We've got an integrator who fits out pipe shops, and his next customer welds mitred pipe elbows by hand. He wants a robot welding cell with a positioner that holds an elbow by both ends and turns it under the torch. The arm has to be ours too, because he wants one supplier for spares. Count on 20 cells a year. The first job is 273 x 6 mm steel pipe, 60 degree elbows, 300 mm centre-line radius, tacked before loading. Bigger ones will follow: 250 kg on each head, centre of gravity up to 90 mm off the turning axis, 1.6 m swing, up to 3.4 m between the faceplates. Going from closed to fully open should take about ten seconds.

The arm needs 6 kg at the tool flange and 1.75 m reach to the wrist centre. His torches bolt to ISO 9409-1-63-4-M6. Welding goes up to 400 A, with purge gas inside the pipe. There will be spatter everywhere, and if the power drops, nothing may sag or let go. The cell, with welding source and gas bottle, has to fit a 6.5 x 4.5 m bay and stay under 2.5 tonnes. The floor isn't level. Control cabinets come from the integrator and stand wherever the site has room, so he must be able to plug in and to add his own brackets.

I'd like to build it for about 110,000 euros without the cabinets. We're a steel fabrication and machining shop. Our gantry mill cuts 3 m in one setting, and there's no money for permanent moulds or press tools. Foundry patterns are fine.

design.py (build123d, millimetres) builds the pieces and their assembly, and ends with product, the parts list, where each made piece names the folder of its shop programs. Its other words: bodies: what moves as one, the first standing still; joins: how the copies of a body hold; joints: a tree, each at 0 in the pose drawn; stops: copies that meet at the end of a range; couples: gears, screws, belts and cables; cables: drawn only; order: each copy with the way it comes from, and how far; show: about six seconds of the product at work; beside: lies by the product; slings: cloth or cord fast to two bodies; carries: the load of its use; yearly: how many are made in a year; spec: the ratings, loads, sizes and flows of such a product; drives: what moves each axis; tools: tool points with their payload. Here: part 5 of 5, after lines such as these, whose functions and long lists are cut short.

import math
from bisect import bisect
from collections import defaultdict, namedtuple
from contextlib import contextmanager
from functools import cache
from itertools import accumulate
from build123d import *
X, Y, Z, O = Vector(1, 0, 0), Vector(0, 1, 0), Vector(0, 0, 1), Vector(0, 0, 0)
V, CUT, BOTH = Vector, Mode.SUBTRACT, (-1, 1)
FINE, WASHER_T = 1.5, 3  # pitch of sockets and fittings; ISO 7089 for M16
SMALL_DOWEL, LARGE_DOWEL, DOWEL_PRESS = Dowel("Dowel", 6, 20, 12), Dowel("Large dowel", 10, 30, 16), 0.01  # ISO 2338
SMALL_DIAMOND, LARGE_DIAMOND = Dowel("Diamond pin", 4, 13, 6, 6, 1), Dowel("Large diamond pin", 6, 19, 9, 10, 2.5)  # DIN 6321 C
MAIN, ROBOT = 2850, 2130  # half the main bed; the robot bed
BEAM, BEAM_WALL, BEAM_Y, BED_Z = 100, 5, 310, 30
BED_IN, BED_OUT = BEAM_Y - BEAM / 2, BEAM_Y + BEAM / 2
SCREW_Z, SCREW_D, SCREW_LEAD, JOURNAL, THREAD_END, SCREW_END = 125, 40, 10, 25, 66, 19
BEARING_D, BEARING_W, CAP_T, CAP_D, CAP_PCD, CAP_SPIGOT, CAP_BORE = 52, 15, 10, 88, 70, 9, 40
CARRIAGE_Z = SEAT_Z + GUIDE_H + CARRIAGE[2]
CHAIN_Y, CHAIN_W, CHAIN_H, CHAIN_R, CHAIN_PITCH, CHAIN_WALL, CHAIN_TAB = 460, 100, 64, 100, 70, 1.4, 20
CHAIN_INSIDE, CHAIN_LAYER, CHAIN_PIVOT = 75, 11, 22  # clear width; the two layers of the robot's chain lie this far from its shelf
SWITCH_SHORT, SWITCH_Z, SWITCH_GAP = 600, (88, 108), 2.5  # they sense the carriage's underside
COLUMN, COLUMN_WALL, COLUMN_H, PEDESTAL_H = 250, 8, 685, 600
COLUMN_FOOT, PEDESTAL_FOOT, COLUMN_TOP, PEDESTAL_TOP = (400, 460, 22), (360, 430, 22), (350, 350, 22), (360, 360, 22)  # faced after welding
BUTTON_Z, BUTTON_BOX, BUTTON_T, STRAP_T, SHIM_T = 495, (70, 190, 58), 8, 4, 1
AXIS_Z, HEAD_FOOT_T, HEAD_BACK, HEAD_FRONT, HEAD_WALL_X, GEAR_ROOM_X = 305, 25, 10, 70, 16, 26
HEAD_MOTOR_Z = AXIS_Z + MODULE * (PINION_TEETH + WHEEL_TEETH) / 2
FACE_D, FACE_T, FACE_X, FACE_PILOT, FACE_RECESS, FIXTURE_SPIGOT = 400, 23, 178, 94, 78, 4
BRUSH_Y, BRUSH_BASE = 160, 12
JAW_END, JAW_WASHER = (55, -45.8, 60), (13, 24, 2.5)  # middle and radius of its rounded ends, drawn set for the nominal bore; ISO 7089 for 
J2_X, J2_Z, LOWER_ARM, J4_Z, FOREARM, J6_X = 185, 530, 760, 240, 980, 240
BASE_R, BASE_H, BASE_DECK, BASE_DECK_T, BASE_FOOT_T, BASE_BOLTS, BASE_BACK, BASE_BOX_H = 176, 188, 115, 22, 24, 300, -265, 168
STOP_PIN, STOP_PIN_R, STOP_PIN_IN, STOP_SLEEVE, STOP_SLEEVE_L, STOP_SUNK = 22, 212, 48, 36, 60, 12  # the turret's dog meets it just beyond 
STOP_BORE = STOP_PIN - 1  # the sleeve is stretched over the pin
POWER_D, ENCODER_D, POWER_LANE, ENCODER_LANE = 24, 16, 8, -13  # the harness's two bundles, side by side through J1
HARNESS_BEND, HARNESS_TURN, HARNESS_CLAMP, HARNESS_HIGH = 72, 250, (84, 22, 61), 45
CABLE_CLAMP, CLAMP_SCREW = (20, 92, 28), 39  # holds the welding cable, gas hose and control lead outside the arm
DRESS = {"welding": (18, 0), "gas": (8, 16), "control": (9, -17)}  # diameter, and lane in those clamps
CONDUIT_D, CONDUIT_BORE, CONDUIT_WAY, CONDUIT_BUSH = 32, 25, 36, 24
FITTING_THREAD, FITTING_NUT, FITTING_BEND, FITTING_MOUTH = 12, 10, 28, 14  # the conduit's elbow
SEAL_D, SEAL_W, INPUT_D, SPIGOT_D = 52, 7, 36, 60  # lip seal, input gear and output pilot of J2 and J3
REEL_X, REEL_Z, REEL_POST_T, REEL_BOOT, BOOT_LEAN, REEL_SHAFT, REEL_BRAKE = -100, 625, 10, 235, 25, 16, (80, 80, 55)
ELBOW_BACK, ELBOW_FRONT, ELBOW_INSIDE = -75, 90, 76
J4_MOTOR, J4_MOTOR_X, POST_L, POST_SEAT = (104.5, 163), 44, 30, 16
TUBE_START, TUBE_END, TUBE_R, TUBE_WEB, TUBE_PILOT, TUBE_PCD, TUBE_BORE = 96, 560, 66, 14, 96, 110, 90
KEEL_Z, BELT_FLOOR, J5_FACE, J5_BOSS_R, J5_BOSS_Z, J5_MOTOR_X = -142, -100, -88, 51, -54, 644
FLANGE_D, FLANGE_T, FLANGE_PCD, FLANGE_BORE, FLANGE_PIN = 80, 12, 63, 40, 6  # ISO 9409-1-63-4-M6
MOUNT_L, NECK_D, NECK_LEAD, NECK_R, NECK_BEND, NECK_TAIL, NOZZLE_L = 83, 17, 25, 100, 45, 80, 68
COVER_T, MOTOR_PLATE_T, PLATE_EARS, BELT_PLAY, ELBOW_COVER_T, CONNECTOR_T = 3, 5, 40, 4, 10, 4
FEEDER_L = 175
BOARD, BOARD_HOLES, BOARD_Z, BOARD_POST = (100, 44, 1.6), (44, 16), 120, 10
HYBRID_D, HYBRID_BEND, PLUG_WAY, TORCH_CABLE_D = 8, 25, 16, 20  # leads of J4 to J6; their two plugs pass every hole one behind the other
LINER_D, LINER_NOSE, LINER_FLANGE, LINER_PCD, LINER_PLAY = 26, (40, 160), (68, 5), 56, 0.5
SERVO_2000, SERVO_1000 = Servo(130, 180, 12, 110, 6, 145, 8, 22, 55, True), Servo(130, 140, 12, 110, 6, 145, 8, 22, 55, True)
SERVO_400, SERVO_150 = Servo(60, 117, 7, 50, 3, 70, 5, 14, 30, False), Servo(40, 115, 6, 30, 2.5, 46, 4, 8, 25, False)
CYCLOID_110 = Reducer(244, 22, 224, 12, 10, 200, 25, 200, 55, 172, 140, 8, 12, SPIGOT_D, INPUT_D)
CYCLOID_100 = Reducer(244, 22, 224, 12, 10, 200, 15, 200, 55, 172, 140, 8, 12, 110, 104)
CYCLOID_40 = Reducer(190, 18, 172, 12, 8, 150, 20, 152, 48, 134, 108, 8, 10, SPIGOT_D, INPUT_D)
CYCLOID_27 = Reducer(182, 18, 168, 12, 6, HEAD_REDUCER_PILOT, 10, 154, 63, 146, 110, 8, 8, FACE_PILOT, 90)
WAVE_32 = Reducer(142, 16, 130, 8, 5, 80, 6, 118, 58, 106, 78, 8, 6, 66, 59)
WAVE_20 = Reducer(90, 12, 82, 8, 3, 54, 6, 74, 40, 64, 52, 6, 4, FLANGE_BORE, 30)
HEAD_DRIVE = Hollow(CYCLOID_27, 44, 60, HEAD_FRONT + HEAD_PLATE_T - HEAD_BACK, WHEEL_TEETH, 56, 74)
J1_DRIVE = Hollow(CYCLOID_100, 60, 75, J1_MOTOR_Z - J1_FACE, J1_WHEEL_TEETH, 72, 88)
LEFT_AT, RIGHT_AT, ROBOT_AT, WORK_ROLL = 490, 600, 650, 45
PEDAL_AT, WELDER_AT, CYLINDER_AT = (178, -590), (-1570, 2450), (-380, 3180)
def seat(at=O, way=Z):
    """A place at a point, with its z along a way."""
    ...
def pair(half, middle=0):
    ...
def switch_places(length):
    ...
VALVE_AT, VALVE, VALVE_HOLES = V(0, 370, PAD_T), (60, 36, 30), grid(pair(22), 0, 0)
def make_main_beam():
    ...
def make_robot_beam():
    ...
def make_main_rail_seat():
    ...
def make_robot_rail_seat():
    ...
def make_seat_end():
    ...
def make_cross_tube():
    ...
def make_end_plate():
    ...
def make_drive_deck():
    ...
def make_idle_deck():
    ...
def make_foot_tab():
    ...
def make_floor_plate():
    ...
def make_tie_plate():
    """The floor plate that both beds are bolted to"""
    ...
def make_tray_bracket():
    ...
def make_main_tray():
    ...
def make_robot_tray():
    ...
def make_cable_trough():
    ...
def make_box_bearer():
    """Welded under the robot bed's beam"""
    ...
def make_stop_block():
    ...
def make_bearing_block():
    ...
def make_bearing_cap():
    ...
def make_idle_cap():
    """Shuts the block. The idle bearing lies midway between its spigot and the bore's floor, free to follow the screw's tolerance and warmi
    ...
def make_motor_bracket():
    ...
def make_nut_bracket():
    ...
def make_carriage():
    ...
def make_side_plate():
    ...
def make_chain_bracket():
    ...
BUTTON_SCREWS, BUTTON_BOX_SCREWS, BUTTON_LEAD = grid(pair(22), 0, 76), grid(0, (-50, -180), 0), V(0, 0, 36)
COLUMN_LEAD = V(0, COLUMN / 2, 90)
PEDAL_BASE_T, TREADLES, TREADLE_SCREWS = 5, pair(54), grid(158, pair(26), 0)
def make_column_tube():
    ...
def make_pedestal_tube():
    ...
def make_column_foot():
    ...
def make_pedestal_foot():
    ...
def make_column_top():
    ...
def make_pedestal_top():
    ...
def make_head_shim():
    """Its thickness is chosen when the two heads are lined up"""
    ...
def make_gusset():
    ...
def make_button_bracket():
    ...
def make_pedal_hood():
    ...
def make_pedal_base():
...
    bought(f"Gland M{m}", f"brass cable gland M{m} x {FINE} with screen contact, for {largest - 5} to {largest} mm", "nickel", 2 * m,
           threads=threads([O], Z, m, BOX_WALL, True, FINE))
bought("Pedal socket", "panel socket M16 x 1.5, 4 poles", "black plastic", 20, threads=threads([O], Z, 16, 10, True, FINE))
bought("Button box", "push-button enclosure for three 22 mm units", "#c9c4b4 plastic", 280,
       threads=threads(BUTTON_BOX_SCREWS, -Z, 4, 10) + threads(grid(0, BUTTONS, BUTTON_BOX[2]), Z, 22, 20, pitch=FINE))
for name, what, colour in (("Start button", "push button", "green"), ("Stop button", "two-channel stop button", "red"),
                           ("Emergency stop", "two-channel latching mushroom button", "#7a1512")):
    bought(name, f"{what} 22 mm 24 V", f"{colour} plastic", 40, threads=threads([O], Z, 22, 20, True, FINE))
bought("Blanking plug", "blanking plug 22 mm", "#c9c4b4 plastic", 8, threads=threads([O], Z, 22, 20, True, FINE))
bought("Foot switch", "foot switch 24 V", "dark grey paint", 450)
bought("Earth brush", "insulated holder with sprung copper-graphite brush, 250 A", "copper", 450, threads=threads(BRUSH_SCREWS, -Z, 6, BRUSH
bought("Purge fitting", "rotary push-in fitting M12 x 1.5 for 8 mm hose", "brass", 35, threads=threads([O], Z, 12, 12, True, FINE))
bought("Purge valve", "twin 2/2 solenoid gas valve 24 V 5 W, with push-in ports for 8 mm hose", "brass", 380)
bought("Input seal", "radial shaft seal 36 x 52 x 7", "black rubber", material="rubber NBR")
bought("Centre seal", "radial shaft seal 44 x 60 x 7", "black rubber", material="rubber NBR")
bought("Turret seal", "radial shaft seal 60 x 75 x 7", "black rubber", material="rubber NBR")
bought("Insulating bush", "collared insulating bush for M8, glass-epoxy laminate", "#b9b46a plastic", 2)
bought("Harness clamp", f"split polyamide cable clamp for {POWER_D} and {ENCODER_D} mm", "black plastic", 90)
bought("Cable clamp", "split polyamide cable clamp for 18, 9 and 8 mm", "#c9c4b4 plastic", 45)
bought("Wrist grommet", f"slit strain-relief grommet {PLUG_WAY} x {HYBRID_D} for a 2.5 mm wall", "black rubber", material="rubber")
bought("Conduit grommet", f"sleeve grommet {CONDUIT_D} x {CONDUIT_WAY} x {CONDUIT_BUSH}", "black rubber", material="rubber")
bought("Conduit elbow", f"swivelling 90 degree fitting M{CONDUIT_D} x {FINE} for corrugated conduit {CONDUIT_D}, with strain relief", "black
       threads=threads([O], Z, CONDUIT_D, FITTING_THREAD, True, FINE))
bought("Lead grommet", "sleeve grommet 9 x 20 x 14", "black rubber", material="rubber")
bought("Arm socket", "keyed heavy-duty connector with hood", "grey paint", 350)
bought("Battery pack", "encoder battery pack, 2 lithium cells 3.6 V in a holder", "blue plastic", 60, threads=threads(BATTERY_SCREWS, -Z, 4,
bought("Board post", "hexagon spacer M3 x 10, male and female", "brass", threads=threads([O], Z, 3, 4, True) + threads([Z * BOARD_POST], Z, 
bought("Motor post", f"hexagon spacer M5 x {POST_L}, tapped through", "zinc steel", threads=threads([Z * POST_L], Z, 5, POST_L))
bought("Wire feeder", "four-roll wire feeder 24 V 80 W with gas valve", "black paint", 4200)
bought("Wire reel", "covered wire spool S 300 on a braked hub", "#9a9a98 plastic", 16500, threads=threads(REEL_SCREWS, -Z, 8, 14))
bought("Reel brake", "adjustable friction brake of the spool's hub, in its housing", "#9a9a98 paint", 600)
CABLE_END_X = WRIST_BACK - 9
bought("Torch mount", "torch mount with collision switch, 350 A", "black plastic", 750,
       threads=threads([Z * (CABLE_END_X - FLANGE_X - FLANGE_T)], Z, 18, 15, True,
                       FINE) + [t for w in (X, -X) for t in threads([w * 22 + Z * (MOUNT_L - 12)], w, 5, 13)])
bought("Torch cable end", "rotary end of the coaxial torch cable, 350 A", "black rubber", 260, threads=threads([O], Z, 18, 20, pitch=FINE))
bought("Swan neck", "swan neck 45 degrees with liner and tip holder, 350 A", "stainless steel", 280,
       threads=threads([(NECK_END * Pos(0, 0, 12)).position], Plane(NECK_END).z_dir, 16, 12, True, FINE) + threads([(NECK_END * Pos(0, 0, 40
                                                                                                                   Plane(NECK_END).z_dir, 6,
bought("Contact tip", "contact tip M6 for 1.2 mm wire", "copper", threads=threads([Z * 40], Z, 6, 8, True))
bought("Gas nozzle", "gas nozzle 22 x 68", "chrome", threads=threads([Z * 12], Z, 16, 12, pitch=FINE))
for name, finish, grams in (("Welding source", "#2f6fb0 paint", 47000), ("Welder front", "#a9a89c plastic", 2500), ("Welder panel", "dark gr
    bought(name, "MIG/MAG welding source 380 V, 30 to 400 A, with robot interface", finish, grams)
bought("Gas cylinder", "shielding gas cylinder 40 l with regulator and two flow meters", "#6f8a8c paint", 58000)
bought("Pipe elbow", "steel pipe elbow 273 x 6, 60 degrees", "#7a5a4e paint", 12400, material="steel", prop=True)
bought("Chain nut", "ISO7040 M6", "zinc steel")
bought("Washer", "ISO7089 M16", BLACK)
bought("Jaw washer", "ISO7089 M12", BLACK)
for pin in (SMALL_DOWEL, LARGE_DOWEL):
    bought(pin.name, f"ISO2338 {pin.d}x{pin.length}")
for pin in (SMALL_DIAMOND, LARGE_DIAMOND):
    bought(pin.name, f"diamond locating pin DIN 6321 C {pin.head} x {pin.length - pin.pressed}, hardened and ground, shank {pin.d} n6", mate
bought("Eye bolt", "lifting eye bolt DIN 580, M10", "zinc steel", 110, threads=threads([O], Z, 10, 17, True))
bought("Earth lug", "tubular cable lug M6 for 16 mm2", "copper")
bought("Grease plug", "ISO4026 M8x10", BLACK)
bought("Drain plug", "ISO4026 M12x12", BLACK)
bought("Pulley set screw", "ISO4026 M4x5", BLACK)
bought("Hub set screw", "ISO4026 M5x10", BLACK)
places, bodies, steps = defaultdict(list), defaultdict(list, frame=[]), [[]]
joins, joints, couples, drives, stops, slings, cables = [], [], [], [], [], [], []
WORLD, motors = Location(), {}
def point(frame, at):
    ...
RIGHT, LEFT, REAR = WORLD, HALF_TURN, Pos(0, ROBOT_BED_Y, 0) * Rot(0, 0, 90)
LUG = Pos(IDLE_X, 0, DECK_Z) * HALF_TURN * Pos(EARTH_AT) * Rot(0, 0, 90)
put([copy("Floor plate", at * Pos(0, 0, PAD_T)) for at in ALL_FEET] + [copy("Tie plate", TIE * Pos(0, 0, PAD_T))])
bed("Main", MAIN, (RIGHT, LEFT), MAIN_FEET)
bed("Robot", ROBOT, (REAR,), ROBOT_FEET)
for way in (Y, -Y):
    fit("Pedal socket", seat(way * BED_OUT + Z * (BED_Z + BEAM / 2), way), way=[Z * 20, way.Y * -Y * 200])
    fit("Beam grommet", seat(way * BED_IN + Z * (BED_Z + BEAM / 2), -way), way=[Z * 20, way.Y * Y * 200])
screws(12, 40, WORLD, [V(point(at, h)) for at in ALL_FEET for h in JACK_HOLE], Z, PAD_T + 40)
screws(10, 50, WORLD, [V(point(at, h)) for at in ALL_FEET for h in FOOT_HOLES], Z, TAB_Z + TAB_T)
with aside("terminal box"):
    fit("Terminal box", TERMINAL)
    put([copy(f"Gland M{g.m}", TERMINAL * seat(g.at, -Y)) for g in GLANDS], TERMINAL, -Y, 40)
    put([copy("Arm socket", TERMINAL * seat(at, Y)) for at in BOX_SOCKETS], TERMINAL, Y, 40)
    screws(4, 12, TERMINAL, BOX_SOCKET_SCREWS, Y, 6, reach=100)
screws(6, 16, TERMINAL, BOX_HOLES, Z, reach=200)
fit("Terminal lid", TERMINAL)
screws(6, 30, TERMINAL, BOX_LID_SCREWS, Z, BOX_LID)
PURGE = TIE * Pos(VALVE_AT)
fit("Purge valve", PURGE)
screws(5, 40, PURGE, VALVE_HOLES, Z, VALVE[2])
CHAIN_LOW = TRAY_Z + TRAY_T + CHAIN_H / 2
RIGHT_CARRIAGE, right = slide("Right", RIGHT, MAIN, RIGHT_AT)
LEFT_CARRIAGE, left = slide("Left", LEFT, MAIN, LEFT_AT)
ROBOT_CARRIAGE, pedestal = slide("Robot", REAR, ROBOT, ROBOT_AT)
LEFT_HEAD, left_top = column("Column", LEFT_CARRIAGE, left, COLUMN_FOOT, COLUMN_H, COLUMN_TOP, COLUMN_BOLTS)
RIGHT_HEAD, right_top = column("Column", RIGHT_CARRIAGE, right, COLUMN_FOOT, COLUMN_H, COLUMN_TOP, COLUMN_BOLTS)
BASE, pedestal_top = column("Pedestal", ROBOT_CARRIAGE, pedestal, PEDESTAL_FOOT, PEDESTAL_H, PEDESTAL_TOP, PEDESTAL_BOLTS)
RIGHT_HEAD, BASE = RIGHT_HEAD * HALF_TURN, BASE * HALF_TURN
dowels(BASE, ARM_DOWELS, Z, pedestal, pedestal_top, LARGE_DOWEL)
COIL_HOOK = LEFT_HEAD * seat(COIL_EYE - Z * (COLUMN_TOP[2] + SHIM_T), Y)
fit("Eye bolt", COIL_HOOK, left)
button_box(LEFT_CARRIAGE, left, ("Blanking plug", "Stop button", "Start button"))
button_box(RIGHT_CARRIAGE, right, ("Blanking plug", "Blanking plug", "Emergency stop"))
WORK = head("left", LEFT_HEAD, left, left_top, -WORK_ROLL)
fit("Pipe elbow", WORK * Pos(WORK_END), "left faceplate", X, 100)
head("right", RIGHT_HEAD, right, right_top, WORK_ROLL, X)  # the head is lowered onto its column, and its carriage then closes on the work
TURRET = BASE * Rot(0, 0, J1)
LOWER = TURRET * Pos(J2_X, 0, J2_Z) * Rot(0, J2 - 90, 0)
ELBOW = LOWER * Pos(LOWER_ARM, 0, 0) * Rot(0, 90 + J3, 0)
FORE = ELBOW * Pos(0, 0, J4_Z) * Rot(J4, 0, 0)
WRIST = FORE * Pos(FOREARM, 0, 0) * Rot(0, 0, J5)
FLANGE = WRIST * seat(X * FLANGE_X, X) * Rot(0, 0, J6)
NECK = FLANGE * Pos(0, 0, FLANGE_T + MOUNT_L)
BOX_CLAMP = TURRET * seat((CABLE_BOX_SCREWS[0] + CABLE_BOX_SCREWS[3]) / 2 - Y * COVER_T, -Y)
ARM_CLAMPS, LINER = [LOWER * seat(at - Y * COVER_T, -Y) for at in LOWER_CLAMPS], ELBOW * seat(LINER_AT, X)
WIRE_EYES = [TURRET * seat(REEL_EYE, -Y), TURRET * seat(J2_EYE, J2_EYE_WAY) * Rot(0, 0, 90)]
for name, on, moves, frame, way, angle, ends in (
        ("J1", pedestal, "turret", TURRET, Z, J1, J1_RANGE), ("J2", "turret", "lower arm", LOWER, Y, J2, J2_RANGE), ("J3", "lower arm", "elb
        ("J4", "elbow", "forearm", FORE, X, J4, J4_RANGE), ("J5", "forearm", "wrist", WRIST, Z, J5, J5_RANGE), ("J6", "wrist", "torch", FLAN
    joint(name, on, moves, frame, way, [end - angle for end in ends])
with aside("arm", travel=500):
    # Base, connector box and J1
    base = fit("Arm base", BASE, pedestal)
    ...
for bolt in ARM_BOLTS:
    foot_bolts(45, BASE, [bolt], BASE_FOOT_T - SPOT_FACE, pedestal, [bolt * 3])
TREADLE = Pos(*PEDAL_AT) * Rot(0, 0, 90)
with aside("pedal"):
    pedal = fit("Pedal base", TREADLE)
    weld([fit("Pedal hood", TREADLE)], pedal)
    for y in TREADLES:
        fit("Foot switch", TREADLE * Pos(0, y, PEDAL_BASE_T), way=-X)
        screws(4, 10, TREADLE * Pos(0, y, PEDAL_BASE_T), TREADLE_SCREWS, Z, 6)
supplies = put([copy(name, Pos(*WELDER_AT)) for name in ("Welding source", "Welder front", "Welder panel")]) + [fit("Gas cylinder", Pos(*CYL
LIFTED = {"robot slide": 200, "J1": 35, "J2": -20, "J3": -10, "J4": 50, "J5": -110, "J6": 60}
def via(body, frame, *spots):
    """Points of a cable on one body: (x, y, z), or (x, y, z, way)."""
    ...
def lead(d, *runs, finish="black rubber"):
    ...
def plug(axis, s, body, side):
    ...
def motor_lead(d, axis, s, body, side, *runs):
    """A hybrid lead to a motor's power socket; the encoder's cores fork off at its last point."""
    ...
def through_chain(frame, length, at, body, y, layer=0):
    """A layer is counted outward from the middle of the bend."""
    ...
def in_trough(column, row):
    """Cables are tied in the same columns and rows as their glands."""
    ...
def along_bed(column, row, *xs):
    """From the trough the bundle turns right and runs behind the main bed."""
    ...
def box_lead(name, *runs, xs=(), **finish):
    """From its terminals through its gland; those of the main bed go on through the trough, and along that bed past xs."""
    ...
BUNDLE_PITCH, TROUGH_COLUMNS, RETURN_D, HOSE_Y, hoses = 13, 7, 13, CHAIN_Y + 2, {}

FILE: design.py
for side, frame, at, body, head_at, s in (("right", RIGHT, RIGHT_AT, right, RIGHT_HEAD, 1), ("left", LEFT, LEFT_AT, left, LEFT_HEAD, -1)):
    def to_carriage(lane):
        y = s * (CHAIN_Y + lane)
        return (via("frame", frame, (760 + lane, s * (550 + lane), 142), (1000, y, CHAIN_LOW, X)) + through_chain(frame, MAIN, at, body, y)
                + via(body, frame, (at - 90 - lane, s * 400, 390), (at - 10 - lane, s * 185, 560)))

    def up_to(x):
        return (-480, x) * (side == "right")

    for lane, x, k, kind in ((-20, -15, -1, "power"), (-8, 0, 1, "encoder")):
        under_motor = [(x - 25, 0, 354, -Y)] * (side == "left")
        box_lead(f"{side} head {kind}", to_carriage(lane),
                 via(body, head_at, (x, -s * 195, 0, Z), (x, -s * 140, 190), (x - 25, -s * 128, 325), *under_motor, (x - 25, -100, 375),
                     (-80, -98, HEAD_MOTOR_Z + 18 * k)), plug(f"{side} head", SERVO_1000, body, k), xs=up_to(560))
        box_lead(f"{side} slide {kind}",
                 via("frame", frame, (760, s * (580 + 10 * k), 7, X), (MAIN - 330, s * (580 + 10 * k), 7, X), (MAIN - 190 + 10 * k, s * 400, 7, -Y * s),
                     (MAIN - 190 + 10 * k, s * 250, 7, -Y * s), (MAIN - 160 + 10 * k, s * 140, 160, Z), (MAIN - 141, s * 75, 240 + 8 * k, -Y * s)),
                 plug(f"{side} slide", SERVO_1000, "frame", s * k), xs=up_to(560))
    box_lead(f"{side} buttons", to_carriage(-32)[:-2],
             via(body, frame * Pos(at, 0, CARRIAGE_Z + COLUMN_FOOT[2]), (-75, s * 350, 100), (0, s * 200, COLUMN_LEAD.Z, -Y * s), (0, s * 100, COLUMN_LEAD.Z, -Y * s),
                 (0, 0, 300, Z), (0, -s * 95, BUTTON_Z + BUTTON_LEAD.Z, -Y * s), (0, -s * (COLUMN / 2 + 20), BUTTON_Z + BUTTON_LEAD.Z, -Y * s)), xs=up_to(560))
    hoses[side] = through_chain(frame, MAIN, at, body, s * HOSE_Y) + to_carriage(HOSE_Y - CHAIN_Y)[-2:]
    lay, column = s * RETURN_D / 2, TROUGH_COLUMNS if s > 0 else -1
    near_brush = [(30, -s * 192, 0, Z), (70, -s * BRUSH_Y, 200, X + Z), (120, -s * BRUSH_Y, AXIS_Z - 16, Z)]
    far_brush = [(45, -s * 192, 0, Z), (62, -s * 150, 150), (120, 0, 155, Y * s), (120, s * BRUSH_Y, AXIS_Z - 16, Z)]
    for lane, row, up, to_brush in ((29, 2, 0, far_brush), (14, 3, RETURN_D, near_brush)):  # welding returns
        lead(RETURN_D, via("frame", Pos(*WELDER_AT) * Pos(0, 0, up), (90 + lay, 0, 140 - RETURN_D / 2, -Y), (230, lay - 200, 7, X), (640, lay - 150, 7, X),
                           (905 + 7 * lay, 4 * lay - 170, 122)),
             in_trough(column, row), along_bed(column, row, *up_to(560)), to_carriage(lane)[:-2],
             via(body, frame, (at - 97 - lane, s * 400, 400), (at - 20 - lane, s * 180, 580)), via(body, head_at, *to_brush))
    for kind, x in switch_places(MAIN).items():
        far = kind == "far"
        box_lead(f"{side} {kind} switch",
                 via("frame", frame, *[(760, s * 550, 3, X), (x - 120, s * 550, 3, X)] * far, (x, s * 440, 3, -Y * s), (x, -s * 190, 3, -Y * s),
                     (x, s * (10 - BED_IN), SWITCH_Z[0] - 10, Z)), xs=up_to(560) if far else (-480, s * x - 100))

# Purge gas goes from the regulator's second outlet to the purge valve, through the right head's hollow shaft and fixture into the pipe, and out through the left one.
# The left hose is a spare, hung up in a coil.
PORT_X, PORT_Y, PORT_Z = VALVE[0] / 2, VALVE[1] / 4, VALVE[2] / 2
lead(8, via("frame", Pos(*CYLINDER_AT), (95, 0, 1495, X), (135, 20, 1380, -Z), (135, 40, 300, -Z), (300, 0, 4, X - Y), (470, -250, 4, -Y)),
     via("frame", PURGE, (90, 140, -16, -Y), (PORT_X, 0, PORT_Z, -X)), finish="red rubber")
box_lead("valve", via("frame", PURGE, (0, -PORT_Y - 8, 50, Y)), xs=(-480, -110))
lead(8, via("frame", PURGE, (-PORT_X, -PORT_Y, PORT_Z, -X), (-75, -25, 85)),
     via("frame", WORLD, (-165, 590, 135), (-45, HOSE_Y, 242, X), (80, HOSE_Y, 140), (200, HOSE_Y, 106, X)), hoses["right"],
     via(right, RIGHT_HEAD, (0, -215, -110), (150, -300, -45), (120, -240, 130), (-50, -175, 205), (-118, -125, 245), (-115, -50, 290), (-60, 0, AXIS_Z, X),
         (FACE_X - FIXTURE_SPIGOT - 30, 0, AXIS_Z, X)), finish="red rubber")
coil = [(-50 + 75 * math.sin(t) + t, 330 - 75 * math.sin(t) + t, -175 - 112 * math.cos(t)) for t in (k * math.pi / 2 for k in range(1, 14))]
lead(8, via("frame", PURGE, (-PORT_X, PORT_Y, PORT_Z, -X), (-110, -10, 60)), via("frame", WORLD, (-330, 535, 138), (-520, HOSE_Y, 106, -X)), hoses["left"],
     via(left, LEFT_HEAD, *coil), via(left, COIL_HOOK, (0, 0, EYE_H, -X), (-40, 0, EYE_H, -X)), finish="red rubber")
for side, frame, xs, run in (("right", RIGHT, (-480, -170), [(-70, 400, 4, -Y), (-20, -170, 4, X / 2 - Y)]),
                             ("left", LEFT, (-480, -200), [(-100, 400, 14, -Y), (-50, 280, 14, X / 2 - Y)]),
                             ("robot", REAR, (), [(-480, 2360, 4, X), (-60, 2360, 4, X), (50, 2250, 4, -Y), (50, 1100, 4, -Y), (130, 830, 14, X)])):
    box_lead(f"{side} earth", via("frame", WORLD, *run), via("frame", frame * LUG, (78, -46, -20, Z), (64, -22, 15), (28, 0, 5, -X)), xs=xs, finish="#9db520 rubber")

for k, kind in ((-1, "power"), (1, "encoder")):
    box_lead(f"robot slide {kind}", via("frame", REAR, (1560 + 10 * k, 480, 7, -Y), (1560 + 10 * k, -40, 16, -Y), (ROBOT - 430, 10 * k - 160, 7, X),
                                        (ROBOT - 280, 10 * k - 160, 7, X), (ROBOT - 160 + 10 * k, -140, 160, Z), (ROBOT - 141, -75, 240 + 8 * k, Y)),
             plug("robot slide", SERVO_1000, "frame", -k))
for (kind, x), run in zip(switch_places(ROBOT).items(), ([(1470, 480, 3, -Y), (1470, 320, 3, -Y), (1380, 230, 3, -X), (260, 230, 3, -X)],
                                                         [(1610, 440, 3, -Y), (1585, 280, 14, -X - Y)])):
    box_lead(f"robot {kind} switch", via("frame", REAR, *run, (x, BED_IN - 10, SWITCH_Z[0] - 10, Z)))
SOCKET_Z = BED_Z + BEAM / 2
box_lead("pedal", via("frame", WORLD, (0, 440, SOCKET_Z + 5, -Y), (0, BED_OUT + 6, SOCKET_Z, -Y)), xs=(-480, -100))
lead(8, via("frame", WORLD, (0, BED_OUT - 7, SOCKET_Z, -Y), (0, 7 - BED_OUT, SOCKET_Z, -Y)))
lead(8, via("frame", WORLD, (0, -BED_OUT - 6, SOCKET_Z, -Y), (-150, -520, 5, -X - Y / 3), (-900, -600, 5, -X), (-1100, -500, 5, Y), (-900, -420, 5, X),
            (-490, -440, 30, X), (-300, -440, 28, X), (-60, -400, 6, X)),
     via("frame", TREADLE, (142, 125, 25, -Y), (142, TREADLES[1] + 40, 25, -Y)))
lead(8, via("frame", TREADLE, (142, TREADLES[1] - 40, 25), (142, TREADLES[0] + 40, 25)))
box_lead("interface", via("frame", Pos(*WELDER_AT), (520, -30, 5, -X - Y), (330, -75, 5, -X), (110, -75, 45), (*WELDER_CONTROL, Y)))


def robot_chain(place, layer):
    """Through one of the four compartments of a layer, counted from the bed outward; the thick cables take the outer layer."""
    return through_chain(REAR, ROBOT, ROBOT_AT, pedestal, CHAIN_Y + (place - 1.5) * CHAIN_INSIDE / 4, layer)


def into_tray(place, layer):
    return via("frame", REAR, (1470 - 8 * place, 468 + 19 * place, 156 - layer * CHAIN_LAYER)) + robot_chain(place, layer)


def up_the_arm(name):
    """From the chain in a loop that gives J1 its range, through the clamps of turret and lower arm, and in a loop outside J3 to the clamp on the elbow."""
    lane = DRESS[name][1]
    clamped = [(x, lane, CABLE_CLAMP[2] / 2, X) for x in pair(CABLE_CLAMP[0] / 2)]
    return (via(pedestal, BASE, (-260, -460, -470 + lane), (-440 + lane, -250, -390 + lane), (-390 + lane, -190 + lane, -80, Z), (-290, -200 + lane, 200))
            + via("turret", BOX_CLAMP, *clamped) + via("turret", TURRET, (15 - lane, -235, 350), (30 - lane, -305, 520))
            + via("lower arm", LOWER, (110, -295, 35 + lane)) + [mark for at in ARM_CLAMPS for mark in via("lower arm", at, *clamped)]
            + via("lower arm", LOWER, (690, -326, 48 + lane)) + via("elbow", ELBOW, (160 - lane, -224, 126))
            + via("elbow", ELBOW * CLAMP_BRACKET_AT * ELBOW_CLAMP, *clamped))


for kind, socket, layer in (("power", SOCKETS[1], 1), ("encoder", SOCKETS[0], -1)):
    for place, s in enumerate(BOTH):
        name = f"arm {kind} {2 - place}"
        apart = -s * BOX_LEADS[name] / 2
        box_lead(name, into_tray(place, layer), via(pedestal, BASE, (-170 + apart, 2 * apart - 360 + 16 * layer, -460 + 14 * layer), (-440, socket.Y + apart - 50, -120, Z),
                                                    (socket.X - 82, socket.Y + apart, socket.Z, X)))
FEEDER_X = ELBOW_BACK - ELBOW_COVER_T
SPLICE = [V(x, -CHAIN_Y - CHAIN_INSIDE / 4, -505) for x in (-70, -140)]
for place, s in enumerate(BOTH, 2):
    lay = -s * RETURN_D / 2
    lead(RETURN_D, via("frame", Pos(*WELDER_AT), (90 + lay, 0, 305, -Y), (300, lay - 130, 22, X), (520, lay - 80, 22, X + Y / 3), (880, lay - 10, 185, X)),
         into_tray(place, 1), via(pedestal, BASE, (*(SPLICE[0] + Y * lay), -X)))
lead(30, via(pedestal, BASE, *map(tuple, SPLICE)))  # insulated crimp sleeve, from the chain's two welding cables to the arm's one
lead(DRESS["welding"][0], via(pedestal, BASE, (*SPLICE[1], -X)), up_the_arm("welding"),
     via("elbow", ELBOW, (85, -118, 345), (-55, -88, 385), (FEEDER_X - 30, 0, J4_Z + 30, -Z)))
lead(DRESS["gas"][0], via("frame", Pos(*CYLINDER_AT), (72, 0, 1467, -Z), (90, -120, 1330, -Z), (20, -150, 420, -Z)),
     via("frame", REAR, (1900, CHAIN_Y + 28, 190, -X)), into_tray(3, -1), up_the_arm("gas"),
     via("elbow", ELBOW, (70, -116, 318, -X), (-130, -110, 305), (FEEDER_X - 115, -32, J4_Z + 15, Y)), finish="blue rubber")
box_lead("control", into_tray(2, -1), up_the_arm("control"), via("elbow", ELBOW, (90, -128, 356), (-90, -110, 335), (FEEDER_X - 45, -32, J4_Z + 15, Y)))

# The wire conduit has a PTFE liner, is nowhere bent under 150 radius, and slides in two eyes. Its bow behind the arm gives J2 and J3 their ranges.
lead(9, via("turret", TURRET * seat(REEL_AT, Y), (*(BOOT_AT + BOOT_WAY * REEL_BOOT), BOOT_WAY)), via("turret", TURRET, (-405, 280, 935), (-565, 290, 765)),
     *(via("turret", at, (0, 0, EYE_H)) for at in WIRE_EYES), via("lower arm", LOWER, (540, -90, 465)),
     via("elbow", ELBOW, (-545, 0, 60), (FEEDER_X - FEEDER_L, 0, J4_Z, X)))
CUFFED = via("forearm", FORE, (TUBE_END + 30, -15, 31), (720, -36, 33))
lead(TORCH_CABLE_D, via("elbow", ELBOW, (FEEDER_X, 0, J4_Z, X)), via("forearm", FORE, (200, 0, 0, X)), CUFFED,
     via("forearm", FORE, (FOREARM - 130, -50, 24), (FOREARM - 35, -42, 14)), via("wrist", WRIST, (CABLE_END_X - 100, 0, 0, X)))  # torch cable
lead(TORCH_CABLE_D + 10, CUFFED)  # its wear sleeve in the forearm's mouth

# The harness: up the middle of J1 to the cable box, and in conduit to the elbow.
BRANCH, TURRET_BRANCH = (*(ELBOW_INLET - X * 16), -X), (-46, -134, 254)
for socket, d, lane in ((SOCKETS[1], POWER_D, POWER_LANE), (SOCKETS[0], ENCODER_D, ENCODER_LANE)):
    low = UNDER_DECK.Z - HARNESS_HIGH
    lead(d, via(pedestal, BASE, (BASE_BACK + 8, socket.Y, socket.Z, X), (BASE_CLAMP.position.X - 11, lane, low, X), (-HARNESS_BEND, lane, low, X),
                (0, lane, low + HARNESS_BEND, Z)),
         via("turret", TURRET * TURRET_CLAMP, (lane, -HARNESS_BEND, HARNESS_HIGH - HARNESS_BEND, Z), (lane, 0, HARNESS_HIGH, Y),
             (lane, HARNESS_CLAMP[1] / 2, HARNESS_HIGH, Y)),
         via("turret", TURRET, (*TURRET_BRANCH, -Y - Z)))
lead(21, via("turret", TURRET, (*TURRET_BRANCH, X), (*(TURRET_OUTLET - Z * 20), Z)))  # the leads of J3 to J6
lead(CONDUIT_D, via("turret", TURRET, (*(TURRET_OUTLET - Z * 35), Z), (*(TURRET_OUTLET + Z * 10), Z), (120, -240, 500)),
     via("lower arm", LOWER, (110, -262, 0, X), (192, -229, 0, X + Y), (300, -190, 0, X)))
CONDUIT_END = (*(ELBOW_INLET + V(FITTING_NUT + FITTING_BEND, -FITTING_BEND - 2, 0)), Y)
lead(CONDUIT_D, via("lower arm", LOWER, (300, -190, 0, X), (480, -190, 0, X), (578, -229, 0, X - Y), (733, -297, 27)),
     via("elbow", ELBOW, (110, -255, 158), CONDUIT_END))
lead(21, via("elbow", ELBOW, CONDUIT_END, (*(ELBOW_INLET + X * FITTING_NUT), -X), BRANCH))
lead(3, via(pedestal, BASE, (LID_X + 19, -30, BOARD_Z + 13, X), (LID_X + 62, -48, 125), (LID_X + 50, -66, 95), (LID_X + 28, -64, 112), (LID_X + 55, -60, 135),
            (LID_X + 78, -45, 100, -Z), (LID_X + 60, -45, 70), (LID_X + 95, -24, 52, X)))  # back-up pair, with a loop of 200
lead(3, via(pedestal, BASE, (LID_X + 32, 27, BATTERY_AT.Z, Y), (LID_X + 44, 40, 98), (LID_X + 19, 28, BOARD_Z - 13, -X)))
motor_lead(9, "J1", SERVO_1000, "turret", 1, via("turret", TURRET, TURRET_BRANCH, (-88, -90, 262), (-92, -48, 310, Z), (-135, -45, 370)))
motor_lead(10, "J2", SERVO_2000, "turret", -1, via("turret", TURRET, TURRET_BRANCH, (30, -125, 240), (110, -55, 255), (80, 25, 295), (20, 48, 370, Z), (45, 160, 505)))
motor_lead(9, "J3", SERVO_1000, "elbow", 1,
           via("elbow", ELBOW, BRANCH, (-10, -55, 150), (-45, 60, 115), (-38, 125, 116), (*(ELBOW_OUTLET - OUTLET_WAY * 14), OUTLET_WAY), (*ELBOW_OUTLET, OUTLET_WAY),
               (-60, 188, 58), (-112, 168, 20)))
motor_lead(HYBRID_D, "J4", SERVO_400, "elbow", 1, via("elbow", ELBOW, BRANCH, (0, -65, 172), (-58, 20, 200)))
for axis, way in zip(("J5", "J6"), LINER_WAYS):
    y, z = way.X, way.Y
    run = (via("elbow", ELBOW, BRANCH, (-22, -58, 204 + z), *((x, y, J4_Z + z, X) for x in (LINER_NOSE[0] - 15, LINER_NOSE[1])))
           + via("forearm", FORE, (340, -46, 2 * z + 10, X), (TUBE_END, -35, 1.5 * z, X)))  # slack for the twist of J4
    if axis == "J5":
        motor_lead(HYBRID_D, axis, SERVO_400, "forearm", -1, run, via("forearm", FORE, (J5_MOTOR_X - 33, -54, 7, X)))
    else:
        low, down, up = KEEL_Z + HYBRID_D / 2 + 0.5, KEEL_INLET.X - 2, FOREARM + 2
        inlet = via("wrist", WRIST * J6_MOTOR_AT, (*(COVER_INLET - Z * 3), Z), (*(COVER_INLET + Z * 5), Z))
        lead(HYBRID_D, run, via("forearm", FORE, (J5_MOTOR_X + 10, -42, -18, X), (down, 0, -65, -Z), (down, 0, low + HYBRID_BEND, -Z), (down + HYBRID_BEND, 0, low, X),
                                (up - HYBRID_BEND, 0, low, X), (up, 0, low + HYBRID_BEND, Z)), via("wrist", WRIST, (0, 0, -38, Z), (10, 55, 8)), inlet)
        motor_lead(4, axis, SERVO_150, "wrist", -1, inlet[-1:], via("wrist", WRIST * J6_MOTOR_AT, (28, 0, -118)))  # its sheath ends in the grommet

if __name__ == "__main__":
    def copies(name, piece):
        return [at * piece for at in places[name]]

    assembly = Compound(children=[
        *copies("Floor plate", make_floor_plate()),  # Floor plate
        *copies("Tie plate", make_tie_plate()),  # Tie plate
        *copies("Main beam", make_main_beam()),  # Main beam
        *copies("Cross tube", make_cross_tube()),  # Cross tube
        *copies("Drive deck", make_drive_deck()),  # Drive deck
        *copies("Idle deck", make_idle_deck()),  # Idle deck
        *copies("Main rail seat", make_main_rail_seat()),  # Main rail seat
        *copies("Seat end", make_seat_end()),  # Seat end
        *copies("End plate", make_end_plate()),  # End plate
        *copies("Foot tab", make_foot_tab()),  # Foot tab
        *copies("Tray bracket", make_tray_bracket()),  # Tray bracket
        *copies("Main tray", make_main_tray()),  # Main tray
        *copies("Robot beam", make_robot_beam()),  # Robot beam
        *copies("Robot rail seat", make_robot_rail_seat()),  # Robot rail seat
        *copies("Robot tray", make_robot_tray()),  # Robot tray
        *copies("Cable trough", make_cable_trough()),  # Cable trough
        *copies("Box bearer", make_box_bearer()),  # Box bearer
        *copies("Pedal socket", make_pedal_socket()),  # Pedal socket
        *copies("Beam grommet", grommet(14, BEAM_WALL)),  # Beam grommet
        *copies("Terminal box", make_terminal_box()),  # Terminal box
        *copies("Terminal lid", make_terminal_lid()),  # Terminal lid
        *copies("Gland M16", cable_gland(16)),  # Gland M16
        *copies("Gland M20", cable_gland(20)),  # Gland M20
        *copies("Purge valve", make_purge_valve()),  # Purge valve
        *copies("Main rail", rail(MAIN)),  # Main rail
        *copies("Guide block", make_guide_block()),  # Guide block
        *copies("Stop block", make_stop_block()),  # Stop block
        *copies("Slide buffer", make_slide_buffer()),  # Slide buffer
        *copies("Limit switch", make_limit_switch()),  # Limit switch
        *copies("Main ball screw", ball_screw(MAIN)),  # Main ball screw
        *copies("Ball nut", make_ball_nut()),  # Ball nut
        *copies("Nut bracket", make_nut_bracket()),  # Nut bracket
        *copies("Right idle bellows", bellows(MAIN, RIGHT_AT, 0)),  # Right idle bellows
        *copies("Cuff clip", make_cuff_clip()),  # Cuff clip
        *copies("Bearing block", make_bearing_block()),  # Bearing block
        *copies("Idle bearing inner", sleeve(JOURNAL, 33.6, BEARING_W)),  # Idle bearing inner
        *copies("Idle bearing outer", sleeve(33.8, BEARING_D, BEARING_W)),  # Idle bearing outer
        *copies("Right drive bellows", bellows(MAIN, RIGHT_AT, 1)),  # Right drive bellows
        *copies("Thrust bearing inner", sleeve(JOURNAL, 33.6, 2 * BEARING_W)),  # Thrust bearing inner
        *copies("Thrust bearing outer", sleeve(33.8, BEARING_D, 2 * BEARING_W)),  # Thrust bearing outer
        *copies("Idle cap", make_idle_cap()),  # Idle cap
        *copies("Lock nut", make_lock_nut()),  # Lock nut
        *copies("Bearing cap", make_bearing_cap()),  # Bearing cap
        *copies("Coupling", make_coupling()),  # Coupling
        *copies("Earth lug", make_earth_lug()),  # Earth lug
        *copies("Motor bracket", make_motor_bracket()),  # Motor bracket
        *copies("Large servo", servo_case(SERVO_1000)),  # Large servo
        *copies("Large servo rotor", servo_rotor(SERVO_1000)),  # Large servo rotor
        *copies("Carriage", make_carriage()),  # Carriage
        *copies("Side plate", make_side_plate()),  # Side plate
        *copies("Chain bracket", make_chain_bracket()),  # Chain bracket
        *copies("Right drag chain", drag_chain(MAIN, RIGHT_AT)),  # Right drag chain
        *copies("Chain nut", make_chain_nut()),  # Chain nut
        *copies("Left idle bellows", bellows(MAIN, LEFT_AT, 0)),  # Left idle bellows
        *copies("Left drive bellows", bellows(MAIN, LEFT_AT, 1)),  # Left drive bellows
        *copies("Left drag chain", drag_chain(MAIN, LEFT_AT)),  # Left drag chain
        *copies("Robot rail", rail(ROBOT)),  # Robot rail
        *copies("Robot ball screw", ball_screw(ROBOT)),  # Robot ball screw
        *copies("Robot idle bellows", bellows(ROBOT, ROBOT_AT, 0)),  # Robot idle bellows
        *copies("Robot drive bellows", bellows(ROBOT, ROBOT_AT, 1)),  # Robot drive bellows
        *copies("Robot drag chain", drag_chain(ROBOT, ROBOT_AT)),  # Robot drag chain
        *copies("Column foot", make_column_foot()),  # Column foot
        *copies("Column tube", make_column_tube()),  # Column tube
        *copies("Gusset", make_gusset()),  # Gusset
        *copies("Column top", make_column_top()),  # Column top
        *copies("Washer", sleeve(17, 30, WASHER_T)),  # Washer
        *copies("Head shim", make_head_shim()),  # Head shim
        *copies("Pedestal foot", make_pedestal_foot()),  # Pedestal foot
        *copies("Pedestal tube", make_pedestal_tube()),  # Pedestal tube
        *copies("Pedestal top", make_pedestal_top()),  # Pedestal top
        *copies("Column grommet", grommet(14, COLUMN_WALL)),  # Column grommet
        *copies("Button bracket", make_button_bracket()),  # Button bracket
        *copies("Button box", make_button_box()),  # Button box
        *copies("Blanking plug", make_blanking_plug()),  # Blanking plug
        *copies("Stop button", push_button(30, 20)),  # Stop button
        *copies("Start button", push_button(24, 16)),  # Start button
        *copies("Emergency stop", push_button(40, 32)),  # Emergency stop
        *copies("Head housing", make_head_housing()),  # Head housing
        *copies("Dowel", dowel(SMALL_DOWEL)),  # Dowel
        *copies("Large dowel", dowel(LARGE_DOWEL)),  # Large dowel
        *copies("Head side cover", make_head_side_cover()),  # Head side cover
        *copies("Diamond pin", diamond_pin(SMALL_DIAMOND)),  # Diamond pin
        *copies("Large diamond pin", diamond_pin(LARGE_DIAMOND)),  # Large diamond pin
        *copies("Eye bolt", make_eye_bolt()),  # Eye bolt
        *copies("Reducer plate", make_reducer_plate()),  # Reducer plate
        *copies("Head reducer", reducer_case(CYCLOID_27)),  # Head reducer
        *copies("Head reducer output", reducer_output(CYCLOID_27, HEAD_DRIVE)),  # Head reducer output
        *copies("Head reducer input", centre_gear(HEAD_DRIVE)),  # Head reducer input
        *copies("Head wheel", make_head_wheel()),  # Head wheel
        *copies("Centre seal", lip_seal(HEAD_DRIVE.tube, HEAD_DRIVE.seal)),  # Centre seal
        *copies("Seal cover", make_seal_cover()),  # Seal cover
        *copies("Seal collar", make_seal_collar()),  # Seal collar
        *copies("Grease plug", set_screw(8, 10)),  # Grease plug
        *copies("Head pinion", make_head_pinion()),  # Head pinion
        *copies("Hub set screw", set_screw(5, 10)),  # Hub set screw
        *copies("Earth brush", make_earth_brush()),  # Earth brush
        *copies("Faceplate", make_faceplate()),  # Faceplate
        *copies("Insulating ring", make_insulating_ring()),  # Insulating ring
        *copies("Insulating bush", make_insulating_bush()),  # Insulating bush
        *copies("Slip ring", make_slip_ring()),  # Slip ring
        *copies("Guard", make_guard()),  # Guard
        *copies("Guard apron", make_guard_apron()),  # Guard apron
        *copies("Fixture flange", make_fixture_flange()),  # Fixture flange
        *copies("Fixture tube", make_fixture_tube()),  # Fixture tube
        *copies("Fixture disc", make_fixture_disc()),  # Fixture disc
        *copies("Fixture jaw", make_fixture_jaw()),  # Fixture jaw
        *copies("Jaw washer", sleeve(*JAW_WASHER)),  # Jaw washer
        *copies("Pipe elbow", make_pipe_elbow()),  # Pipe elbow
        *copies("Purge fitting", make_purge_fitting()),  # Purge fitting
        *copies("Arm base", make_arm_base()),  # Arm base
        *copies("Connector plate", make_connector_plate()),  # Connector plate
        *copies("Battery lid", make_battery_lid()),  # Battery lid
        *copies("Drain plug", set_screw(12, 12)),  # Drain plug
        *copies("Battery pack", make_battery_pack()),  # Battery pack
        *copies("Arm socket", make_arm_socket()),  # Arm socket
        *copies("Board post", hex_post(3, 5.5, BOARD_POST, 4)),  # Board post
        *copies("Battery board", make_battery_board()),  # Battery board
        *copies("Stop pin", make_stop_pin()),  # Stop pin
        *copies("Stop sleeve", sleeve(STOP_BORE, STOP_SLEEVE, STOP_SLEEVE_L)),  # Stop sleeve
        *copies("Turret reducer", reducer_case(CYCLOID_100)),  # Turret reducer
        *copies("Turret reducer output", reducer_output(CYCLOID_100, J1_DRIVE)),  # Turret reducer output
        *copies("Turret reducer input", centre_gear(J1_DRIVE)),  # Turret reducer input
        *copies("Turret wheel", make_turret_wheel()),  # Turret wheel
        *copies("Turret seal", lip_seal(J1_DRIVE.tube, J1_DRIVE.seal)),  # Turret seal
        *copies("Harness clamp", make_harness_clamp()),  # Harness clamp
        *copies("Cable clamp", make_cable_clamp()),  # Cable clamp
        *copies("Main reducer", reducer_case(CYCLOID_110)),  # Main reducer
        *copies("Main reducer output", reducer_output(CYCLOID_110)),  # Main reducer output
        *copies("Turret", make_turret()),  # Turret
        *copies("Conduit grommet", sleeve(CONDUIT_D, CONDUIT_WAY, CONDUIT_BUSH)),  # Conduit grommet
        *copies("Input seal", lip_seal(INPUT_D, SEAL_D)),  # Input seal
        *copies("Main reducer input", make_input_gear()),  # Main reducer input
        *copies("Shoulder servo", servo_case(SERVO_2000)),  # Shoulder servo
        *copies("Shoulder servo rotor", servo_rotor(SERVO_2000)),  # Shoulder servo rotor
        *copies("Cable box cover", make_cable_box_cover()),  # Cable box cover
        *copies("Lower arm", make_lower_arm()),  # Lower arm
        *copies("Lower arm cover", make_lower_arm_cover()),  # Lower arm cover
        *copies("Shoulder clamp ring", make_shoulder_clamp_ring()),  # Shoulder clamp ring
        *copies("Elbow clamp ring", make_elbow_clamp_ring()),  # Elbow clamp ring

        *copies("Elbow housing", make_elbow_housing()),  # Elbow housing
        *copies("Elbow reducer", reducer_case(CYCLOID_40)),  # Elbow reducer
        *copies("Elbow reducer output", reducer_output(CYCLOID_40)),  # Elbow reducer output
        *copies("Elbow reducer input", make_input_gear()),  # Elbow reducer input
        *copies("Lead grommet", sleeve(9, 20, 14)),  # Lead grommet
        *copies("Roll reducer", reducer_case(WAVE_32)),  # Roll reducer
        *copies("Roll reducer output", reducer_output(WAVE_32)),  # Roll reducer output
        *copies("Roll reducer input", wave_generator(WAVE_32)),  # Roll reducer input
        *copies("Roll pulley", driven_pulley(*PULLEYS["Roll pulley"])),  # Roll pulley
        *copies("Pulley set screw", set_screw(4, 5)),  # Pulley set screw
        *copies("Roll sleeve", make_roll_sleeve()),  # Roll sleeve
        *copies("Tension plate", make_tension_plate()),  # Tension plate
        *copies("Roll motor plate", make_roll_motor_plate()),  # Roll motor plate
        *copies("Forearm servo", servo_case(SERVO_400)),  # Forearm servo
        *copies("Forearm servo rotor", servo_rotor(SERVO_400)),  # Forearm servo rotor
        *copies("Forearm servo pulley", motor_pulley(*MOTOR_PULLEYS["Forearm servo"])),  # Forearm servo pulley
        *copies("Motor post", hex_post(5, 8, POST_L)),  # Motor post
        *copies("Roll belt", belt(*BELTS["Roll belt"])),  # Roll belt
        *copies("Elbow cover", make_elbow_cover()),  # Elbow cover
        *copies("Roll liner", make_roll_liner()),  # Roll liner
        *copies("Conduit elbow", make_conduit_elbow()),  # Conduit elbow
        *copies("Clamp bracket", make_clamp_bracket()),  # Clamp bracket
        *copies("Forearm tube", make_forearm_tube()),  # Forearm tube
        *copies("Forearm head", make_forearm_head()),  # Forearm head
        *copies("Bend reducer", reducer_case(WAVE_20)),  # Bend reducer
        *copies("Bend reducer output", reducer_output(WAVE_20)),  # Bend reducer output
        *copies("Bend reducer input", wave_generator(WAVE_20)),  # Bend reducer input
        *copies("Wrist pulley", driven_pulley(*PULLEYS["Wrist pulley"])),  # Wrist pulley
        *copies("Bend sleeve", make_bend_sleeve()),  # Bend sleeve
        *copies("Bend belt", belt(*BELTS["Bend belt"])),  # Bend belt
        *copies("Belt cover", make_belt_cover()),  # Belt cover
        *copies("Lead duct", make_lead_duct()),  # Lead duct
        *copies("Wrist link", make_wrist_link()),  # Wrist link
        *copies("Wrist housing", make_wrist_housing()),  # Wrist housing
        *copies("Twist reducer", reducer_case(WAVE_20)),  # Twist reducer
        *copies("Twist reducer output", reducer_output(WAVE_20)),  # Twist reducer output
        *copies("Twist reducer input", wave_generator(WAVE_20)),  # Twist reducer input
        *copies("Wrist plate", make_wrist_plate()),  # Wrist plate
        *copies("Twist motor plate", make_twist_motor_plate()),  # Twist motor plate
        *copies("Wrist servo", servo_case(SERVO_150)),  # Wrist servo
        *copies("Wrist servo rotor", servo_rotor(SERVO_150)),  # Wrist servo rotor
        *copies("Wrist servo pulley", motor_pulley(*MOTOR_PULLEYS["Wrist servo"])),  # Wrist servo pulley
        *copies("Twist belt", belt(*BELTS["Twist belt"])),  # Twist belt
        *copies("Wrist motor cover", make_wrist_motor_cover()),  # Wrist motor cover
        *copies("Wrist grommet", grommet(PLUG_WAY, MOTOR_COVER[2], HYBRID_D)),  # Wrist grommet
        *copies("Tool flange", make_tool_flange()),  # Tool flange
        *copies("Torch mount", make_torch_mount()),  # Torch mount
        *copies("Torch cable end", make_cable_end()),  # Torch cable end
        *copies("Swan neck", make_swan_neck()),  # Swan neck
        *copies("Contact tip", make_contact_tip()),  # Contact tip
        *copies("Gas nozzle", make_gas_nozzle()),  # Gas nozzle
        *copies("Wire feeder", make_wire_feeder()),  # Wire feeder
        *copies("Reel post", make_reel_post()),  # Reel post
        *copies("Wire reel", make_wire_reel()),  # Wire reel
        *copies("Reel brake", make_reel_brake()),  # Reel brake
        *copies("Pedal base", make_pedal_base()),  # Pedal base
        *copies("Pedal hood", make_pedal_hood()),  # Pedal hood
        *copies("Foot switch", make_foot_switch()),  # Foot switch
        *copies("Welding source", make_welding_source()),  # Welding source
        *copies("Welder front", make_welder_front()),  # Welder front
        *copies("Welder panel", make_welder_panel()),  # Welder panel
        *copies("Gas cylinder", make_gas_cylinder()),  # Gas cylinder
        *copies("Screw M3x6", cap_screw(3, 6)),  # Screw M3x6
        *copies("Screw M3x8", cap_screw(3, 8)),  # Screw M3x8
        *copies("Screw M3x16", cap_screw(3, 16)),  # Screw M3x16
        *copies("Screw M3x20", cap_screw(3, 20)),  # Screw M3x20
        *copies("Screw M4x10", cap_screw(4, 10)),  # Screw M4x10
        *copies("Screw M4x12", cap_screw(4, 12)),  # Screw M4x12
        *copies("Screw M4x16", cap_screw(4, 16)),  # Screw M4x16
        *copies("Screw M4x20", cap_screw(4, 20)),  # Screw M4x20
        *copies("Screw M5x10", cap_screw(5, 10)),  # Screw M5x10
        *copies("Screw M5x12", cap_screw(5, 12)),  # Screw M5x12
        *copies("Screw M5x16", cap_screw(5, 16)),  # Screw M5x16
        *copies("Screw M5x20", cap_screw(5, 20)),  # Screw M5x20
        *copies("Screw M5x25", cap_screw(5, 25)),  # Screw M5x25
        *copies("Screw M5x30", cap_screw(5, 30)),  # Screw M5x30
        *copies("Screw M5x35", cap_screw(5, 35)),  # Screw M5x35
        *copies("Screw M5x40", cap_screw(5, 40)),  # Screw M5x40
        *copies("Screw M6x12", cap_screw(6, 12)),  # Screw M6x12
        *copies("Screw M6x16", cap_screw(6, 16)),  # Screw M6x16
        *copies("Screw M6x20", cap_screw(6, 20)),  # Screw M6x20
        *copies("Screw M6x25", cap_screw(6, 25)),  # Screw M6x25
        *copies("Screw M6x30", cap_screw(6, 30)),  # Screw M6x30
        *copies("Screw M6x35", cap_screw(6, 35)),  # Screw M6x35
        *copies("Screw M6x45", cap_screw(6, 45)),  # Screw M6x45
        *copies("Screw M6x70", cap_screw(6, 70)),  # Screw M6x70
        *copies("Screw M8x20", cap_screw(8, 20)),  # Screw M8x20
        *copies("Screw M8x25", cap_screw(8, 25)),  # Screw M8x25
        *copies("Screw M8x30", cap_screw(8, 30)),  # Screw M8x30
        *copies("Screw M8x35", cap_screw(8, 35)),  # Screw M8x35
        *copies("Screw M10x30", cap_screw(10, 30)),  # Screw M10x30
        *copies("Screw M10x40", cap_screw(10, 40)),  # Screw M10x40
        *copies("Screw M10x50", cap_screw(10, 50)),  # Screw M10x50
        *copies("Screw M10x90", cap_screw(10, 90)),  # Screw M10x90
        *copies("Screw M10x100", cap_screw(10, 100)),  # Screw M10x100
        *copies("Screw M12x35", cap_screw(12, 35)),  # Screw M12x35
        *copies("Screw M12x40", cap_screw(12, 40)),  # Screw M12x40
        *copies("Screw M12x45", cap_screw(12, 45)),  # Screw M12x45
        *copies("Screw M12x60", cap_screw(12, 60)),  # Screw M12x60
        *copies("Screw M16x45", cap_screw(16, 45)),  # Screw M16x45
        *copies("Screw M16x50", cap_screw(16, 50)),  # Screw M16x50
    ])

product = {
    "name": "Robotic pipe-elbow welding cell",
    "yearly": 20,
    "pieces": pieces, "bodies": dict(bodies), "joins": joins, "joints": joints, "stops": stops, "couples": couples, "drives": drives, "slings": slings,
    "cables": cables,
    "order": steps[0],
    "beside": [pedal, *supplies],
    "tools": [{"on": "Tool flange-1", "at": point(FLANGE, Z * FLANGE_T), "payload_kg": 6},
              {"on": "Faceplate-1", "at": point(LEFT_HEAD, HEAD_AXIS + X * FACE_X), "payload_kg": 250},
              {"on": "Faceplate-2", "at": point(RIGHT_HEAD, HEAD_AXIS + X * FACE_X), "payload_kg": 250}],
    "carries": [{"on": ["Faceplate-1", "Faceplate-2"], "newtons": 4900}],
    "show": [{"move": {"left head": 30, "right head": -30, "J2": -1.2}, "seconds": 1.2},
             {"move": LIFTED, "seconds": 1.4},
             {"move": {"left head": 360, "right head": -360, "left slide": 100, "right slide": -100}, "seconds": 2.4},
             {"move": dict.fromkeys(LIFTED, 0), "seconds": 1.4},
             {"move": {"left head": 390, "right head": -390, "J2": -1.2}, "seconds": 1}],
    "spec": {"grams": 2180000,
             "flows": [{"of": "shielding gas", "bar": 0.2, "in": point(FLANGE, O), "out": point(NECK * NECK_END, V(6, 0, NOZZLE_L - 6)), "bore": 2},
                       {"of": "purge gas", "bar": 0.02, "in": point(RIGHT_HEAD, HEAD_AXIS + X * (FACE_X - 25)),
                        "out": point(LEFT_HEAD, HEAD_AXIS + X * (FACE_X + 3)), "bore": 5}]},
}
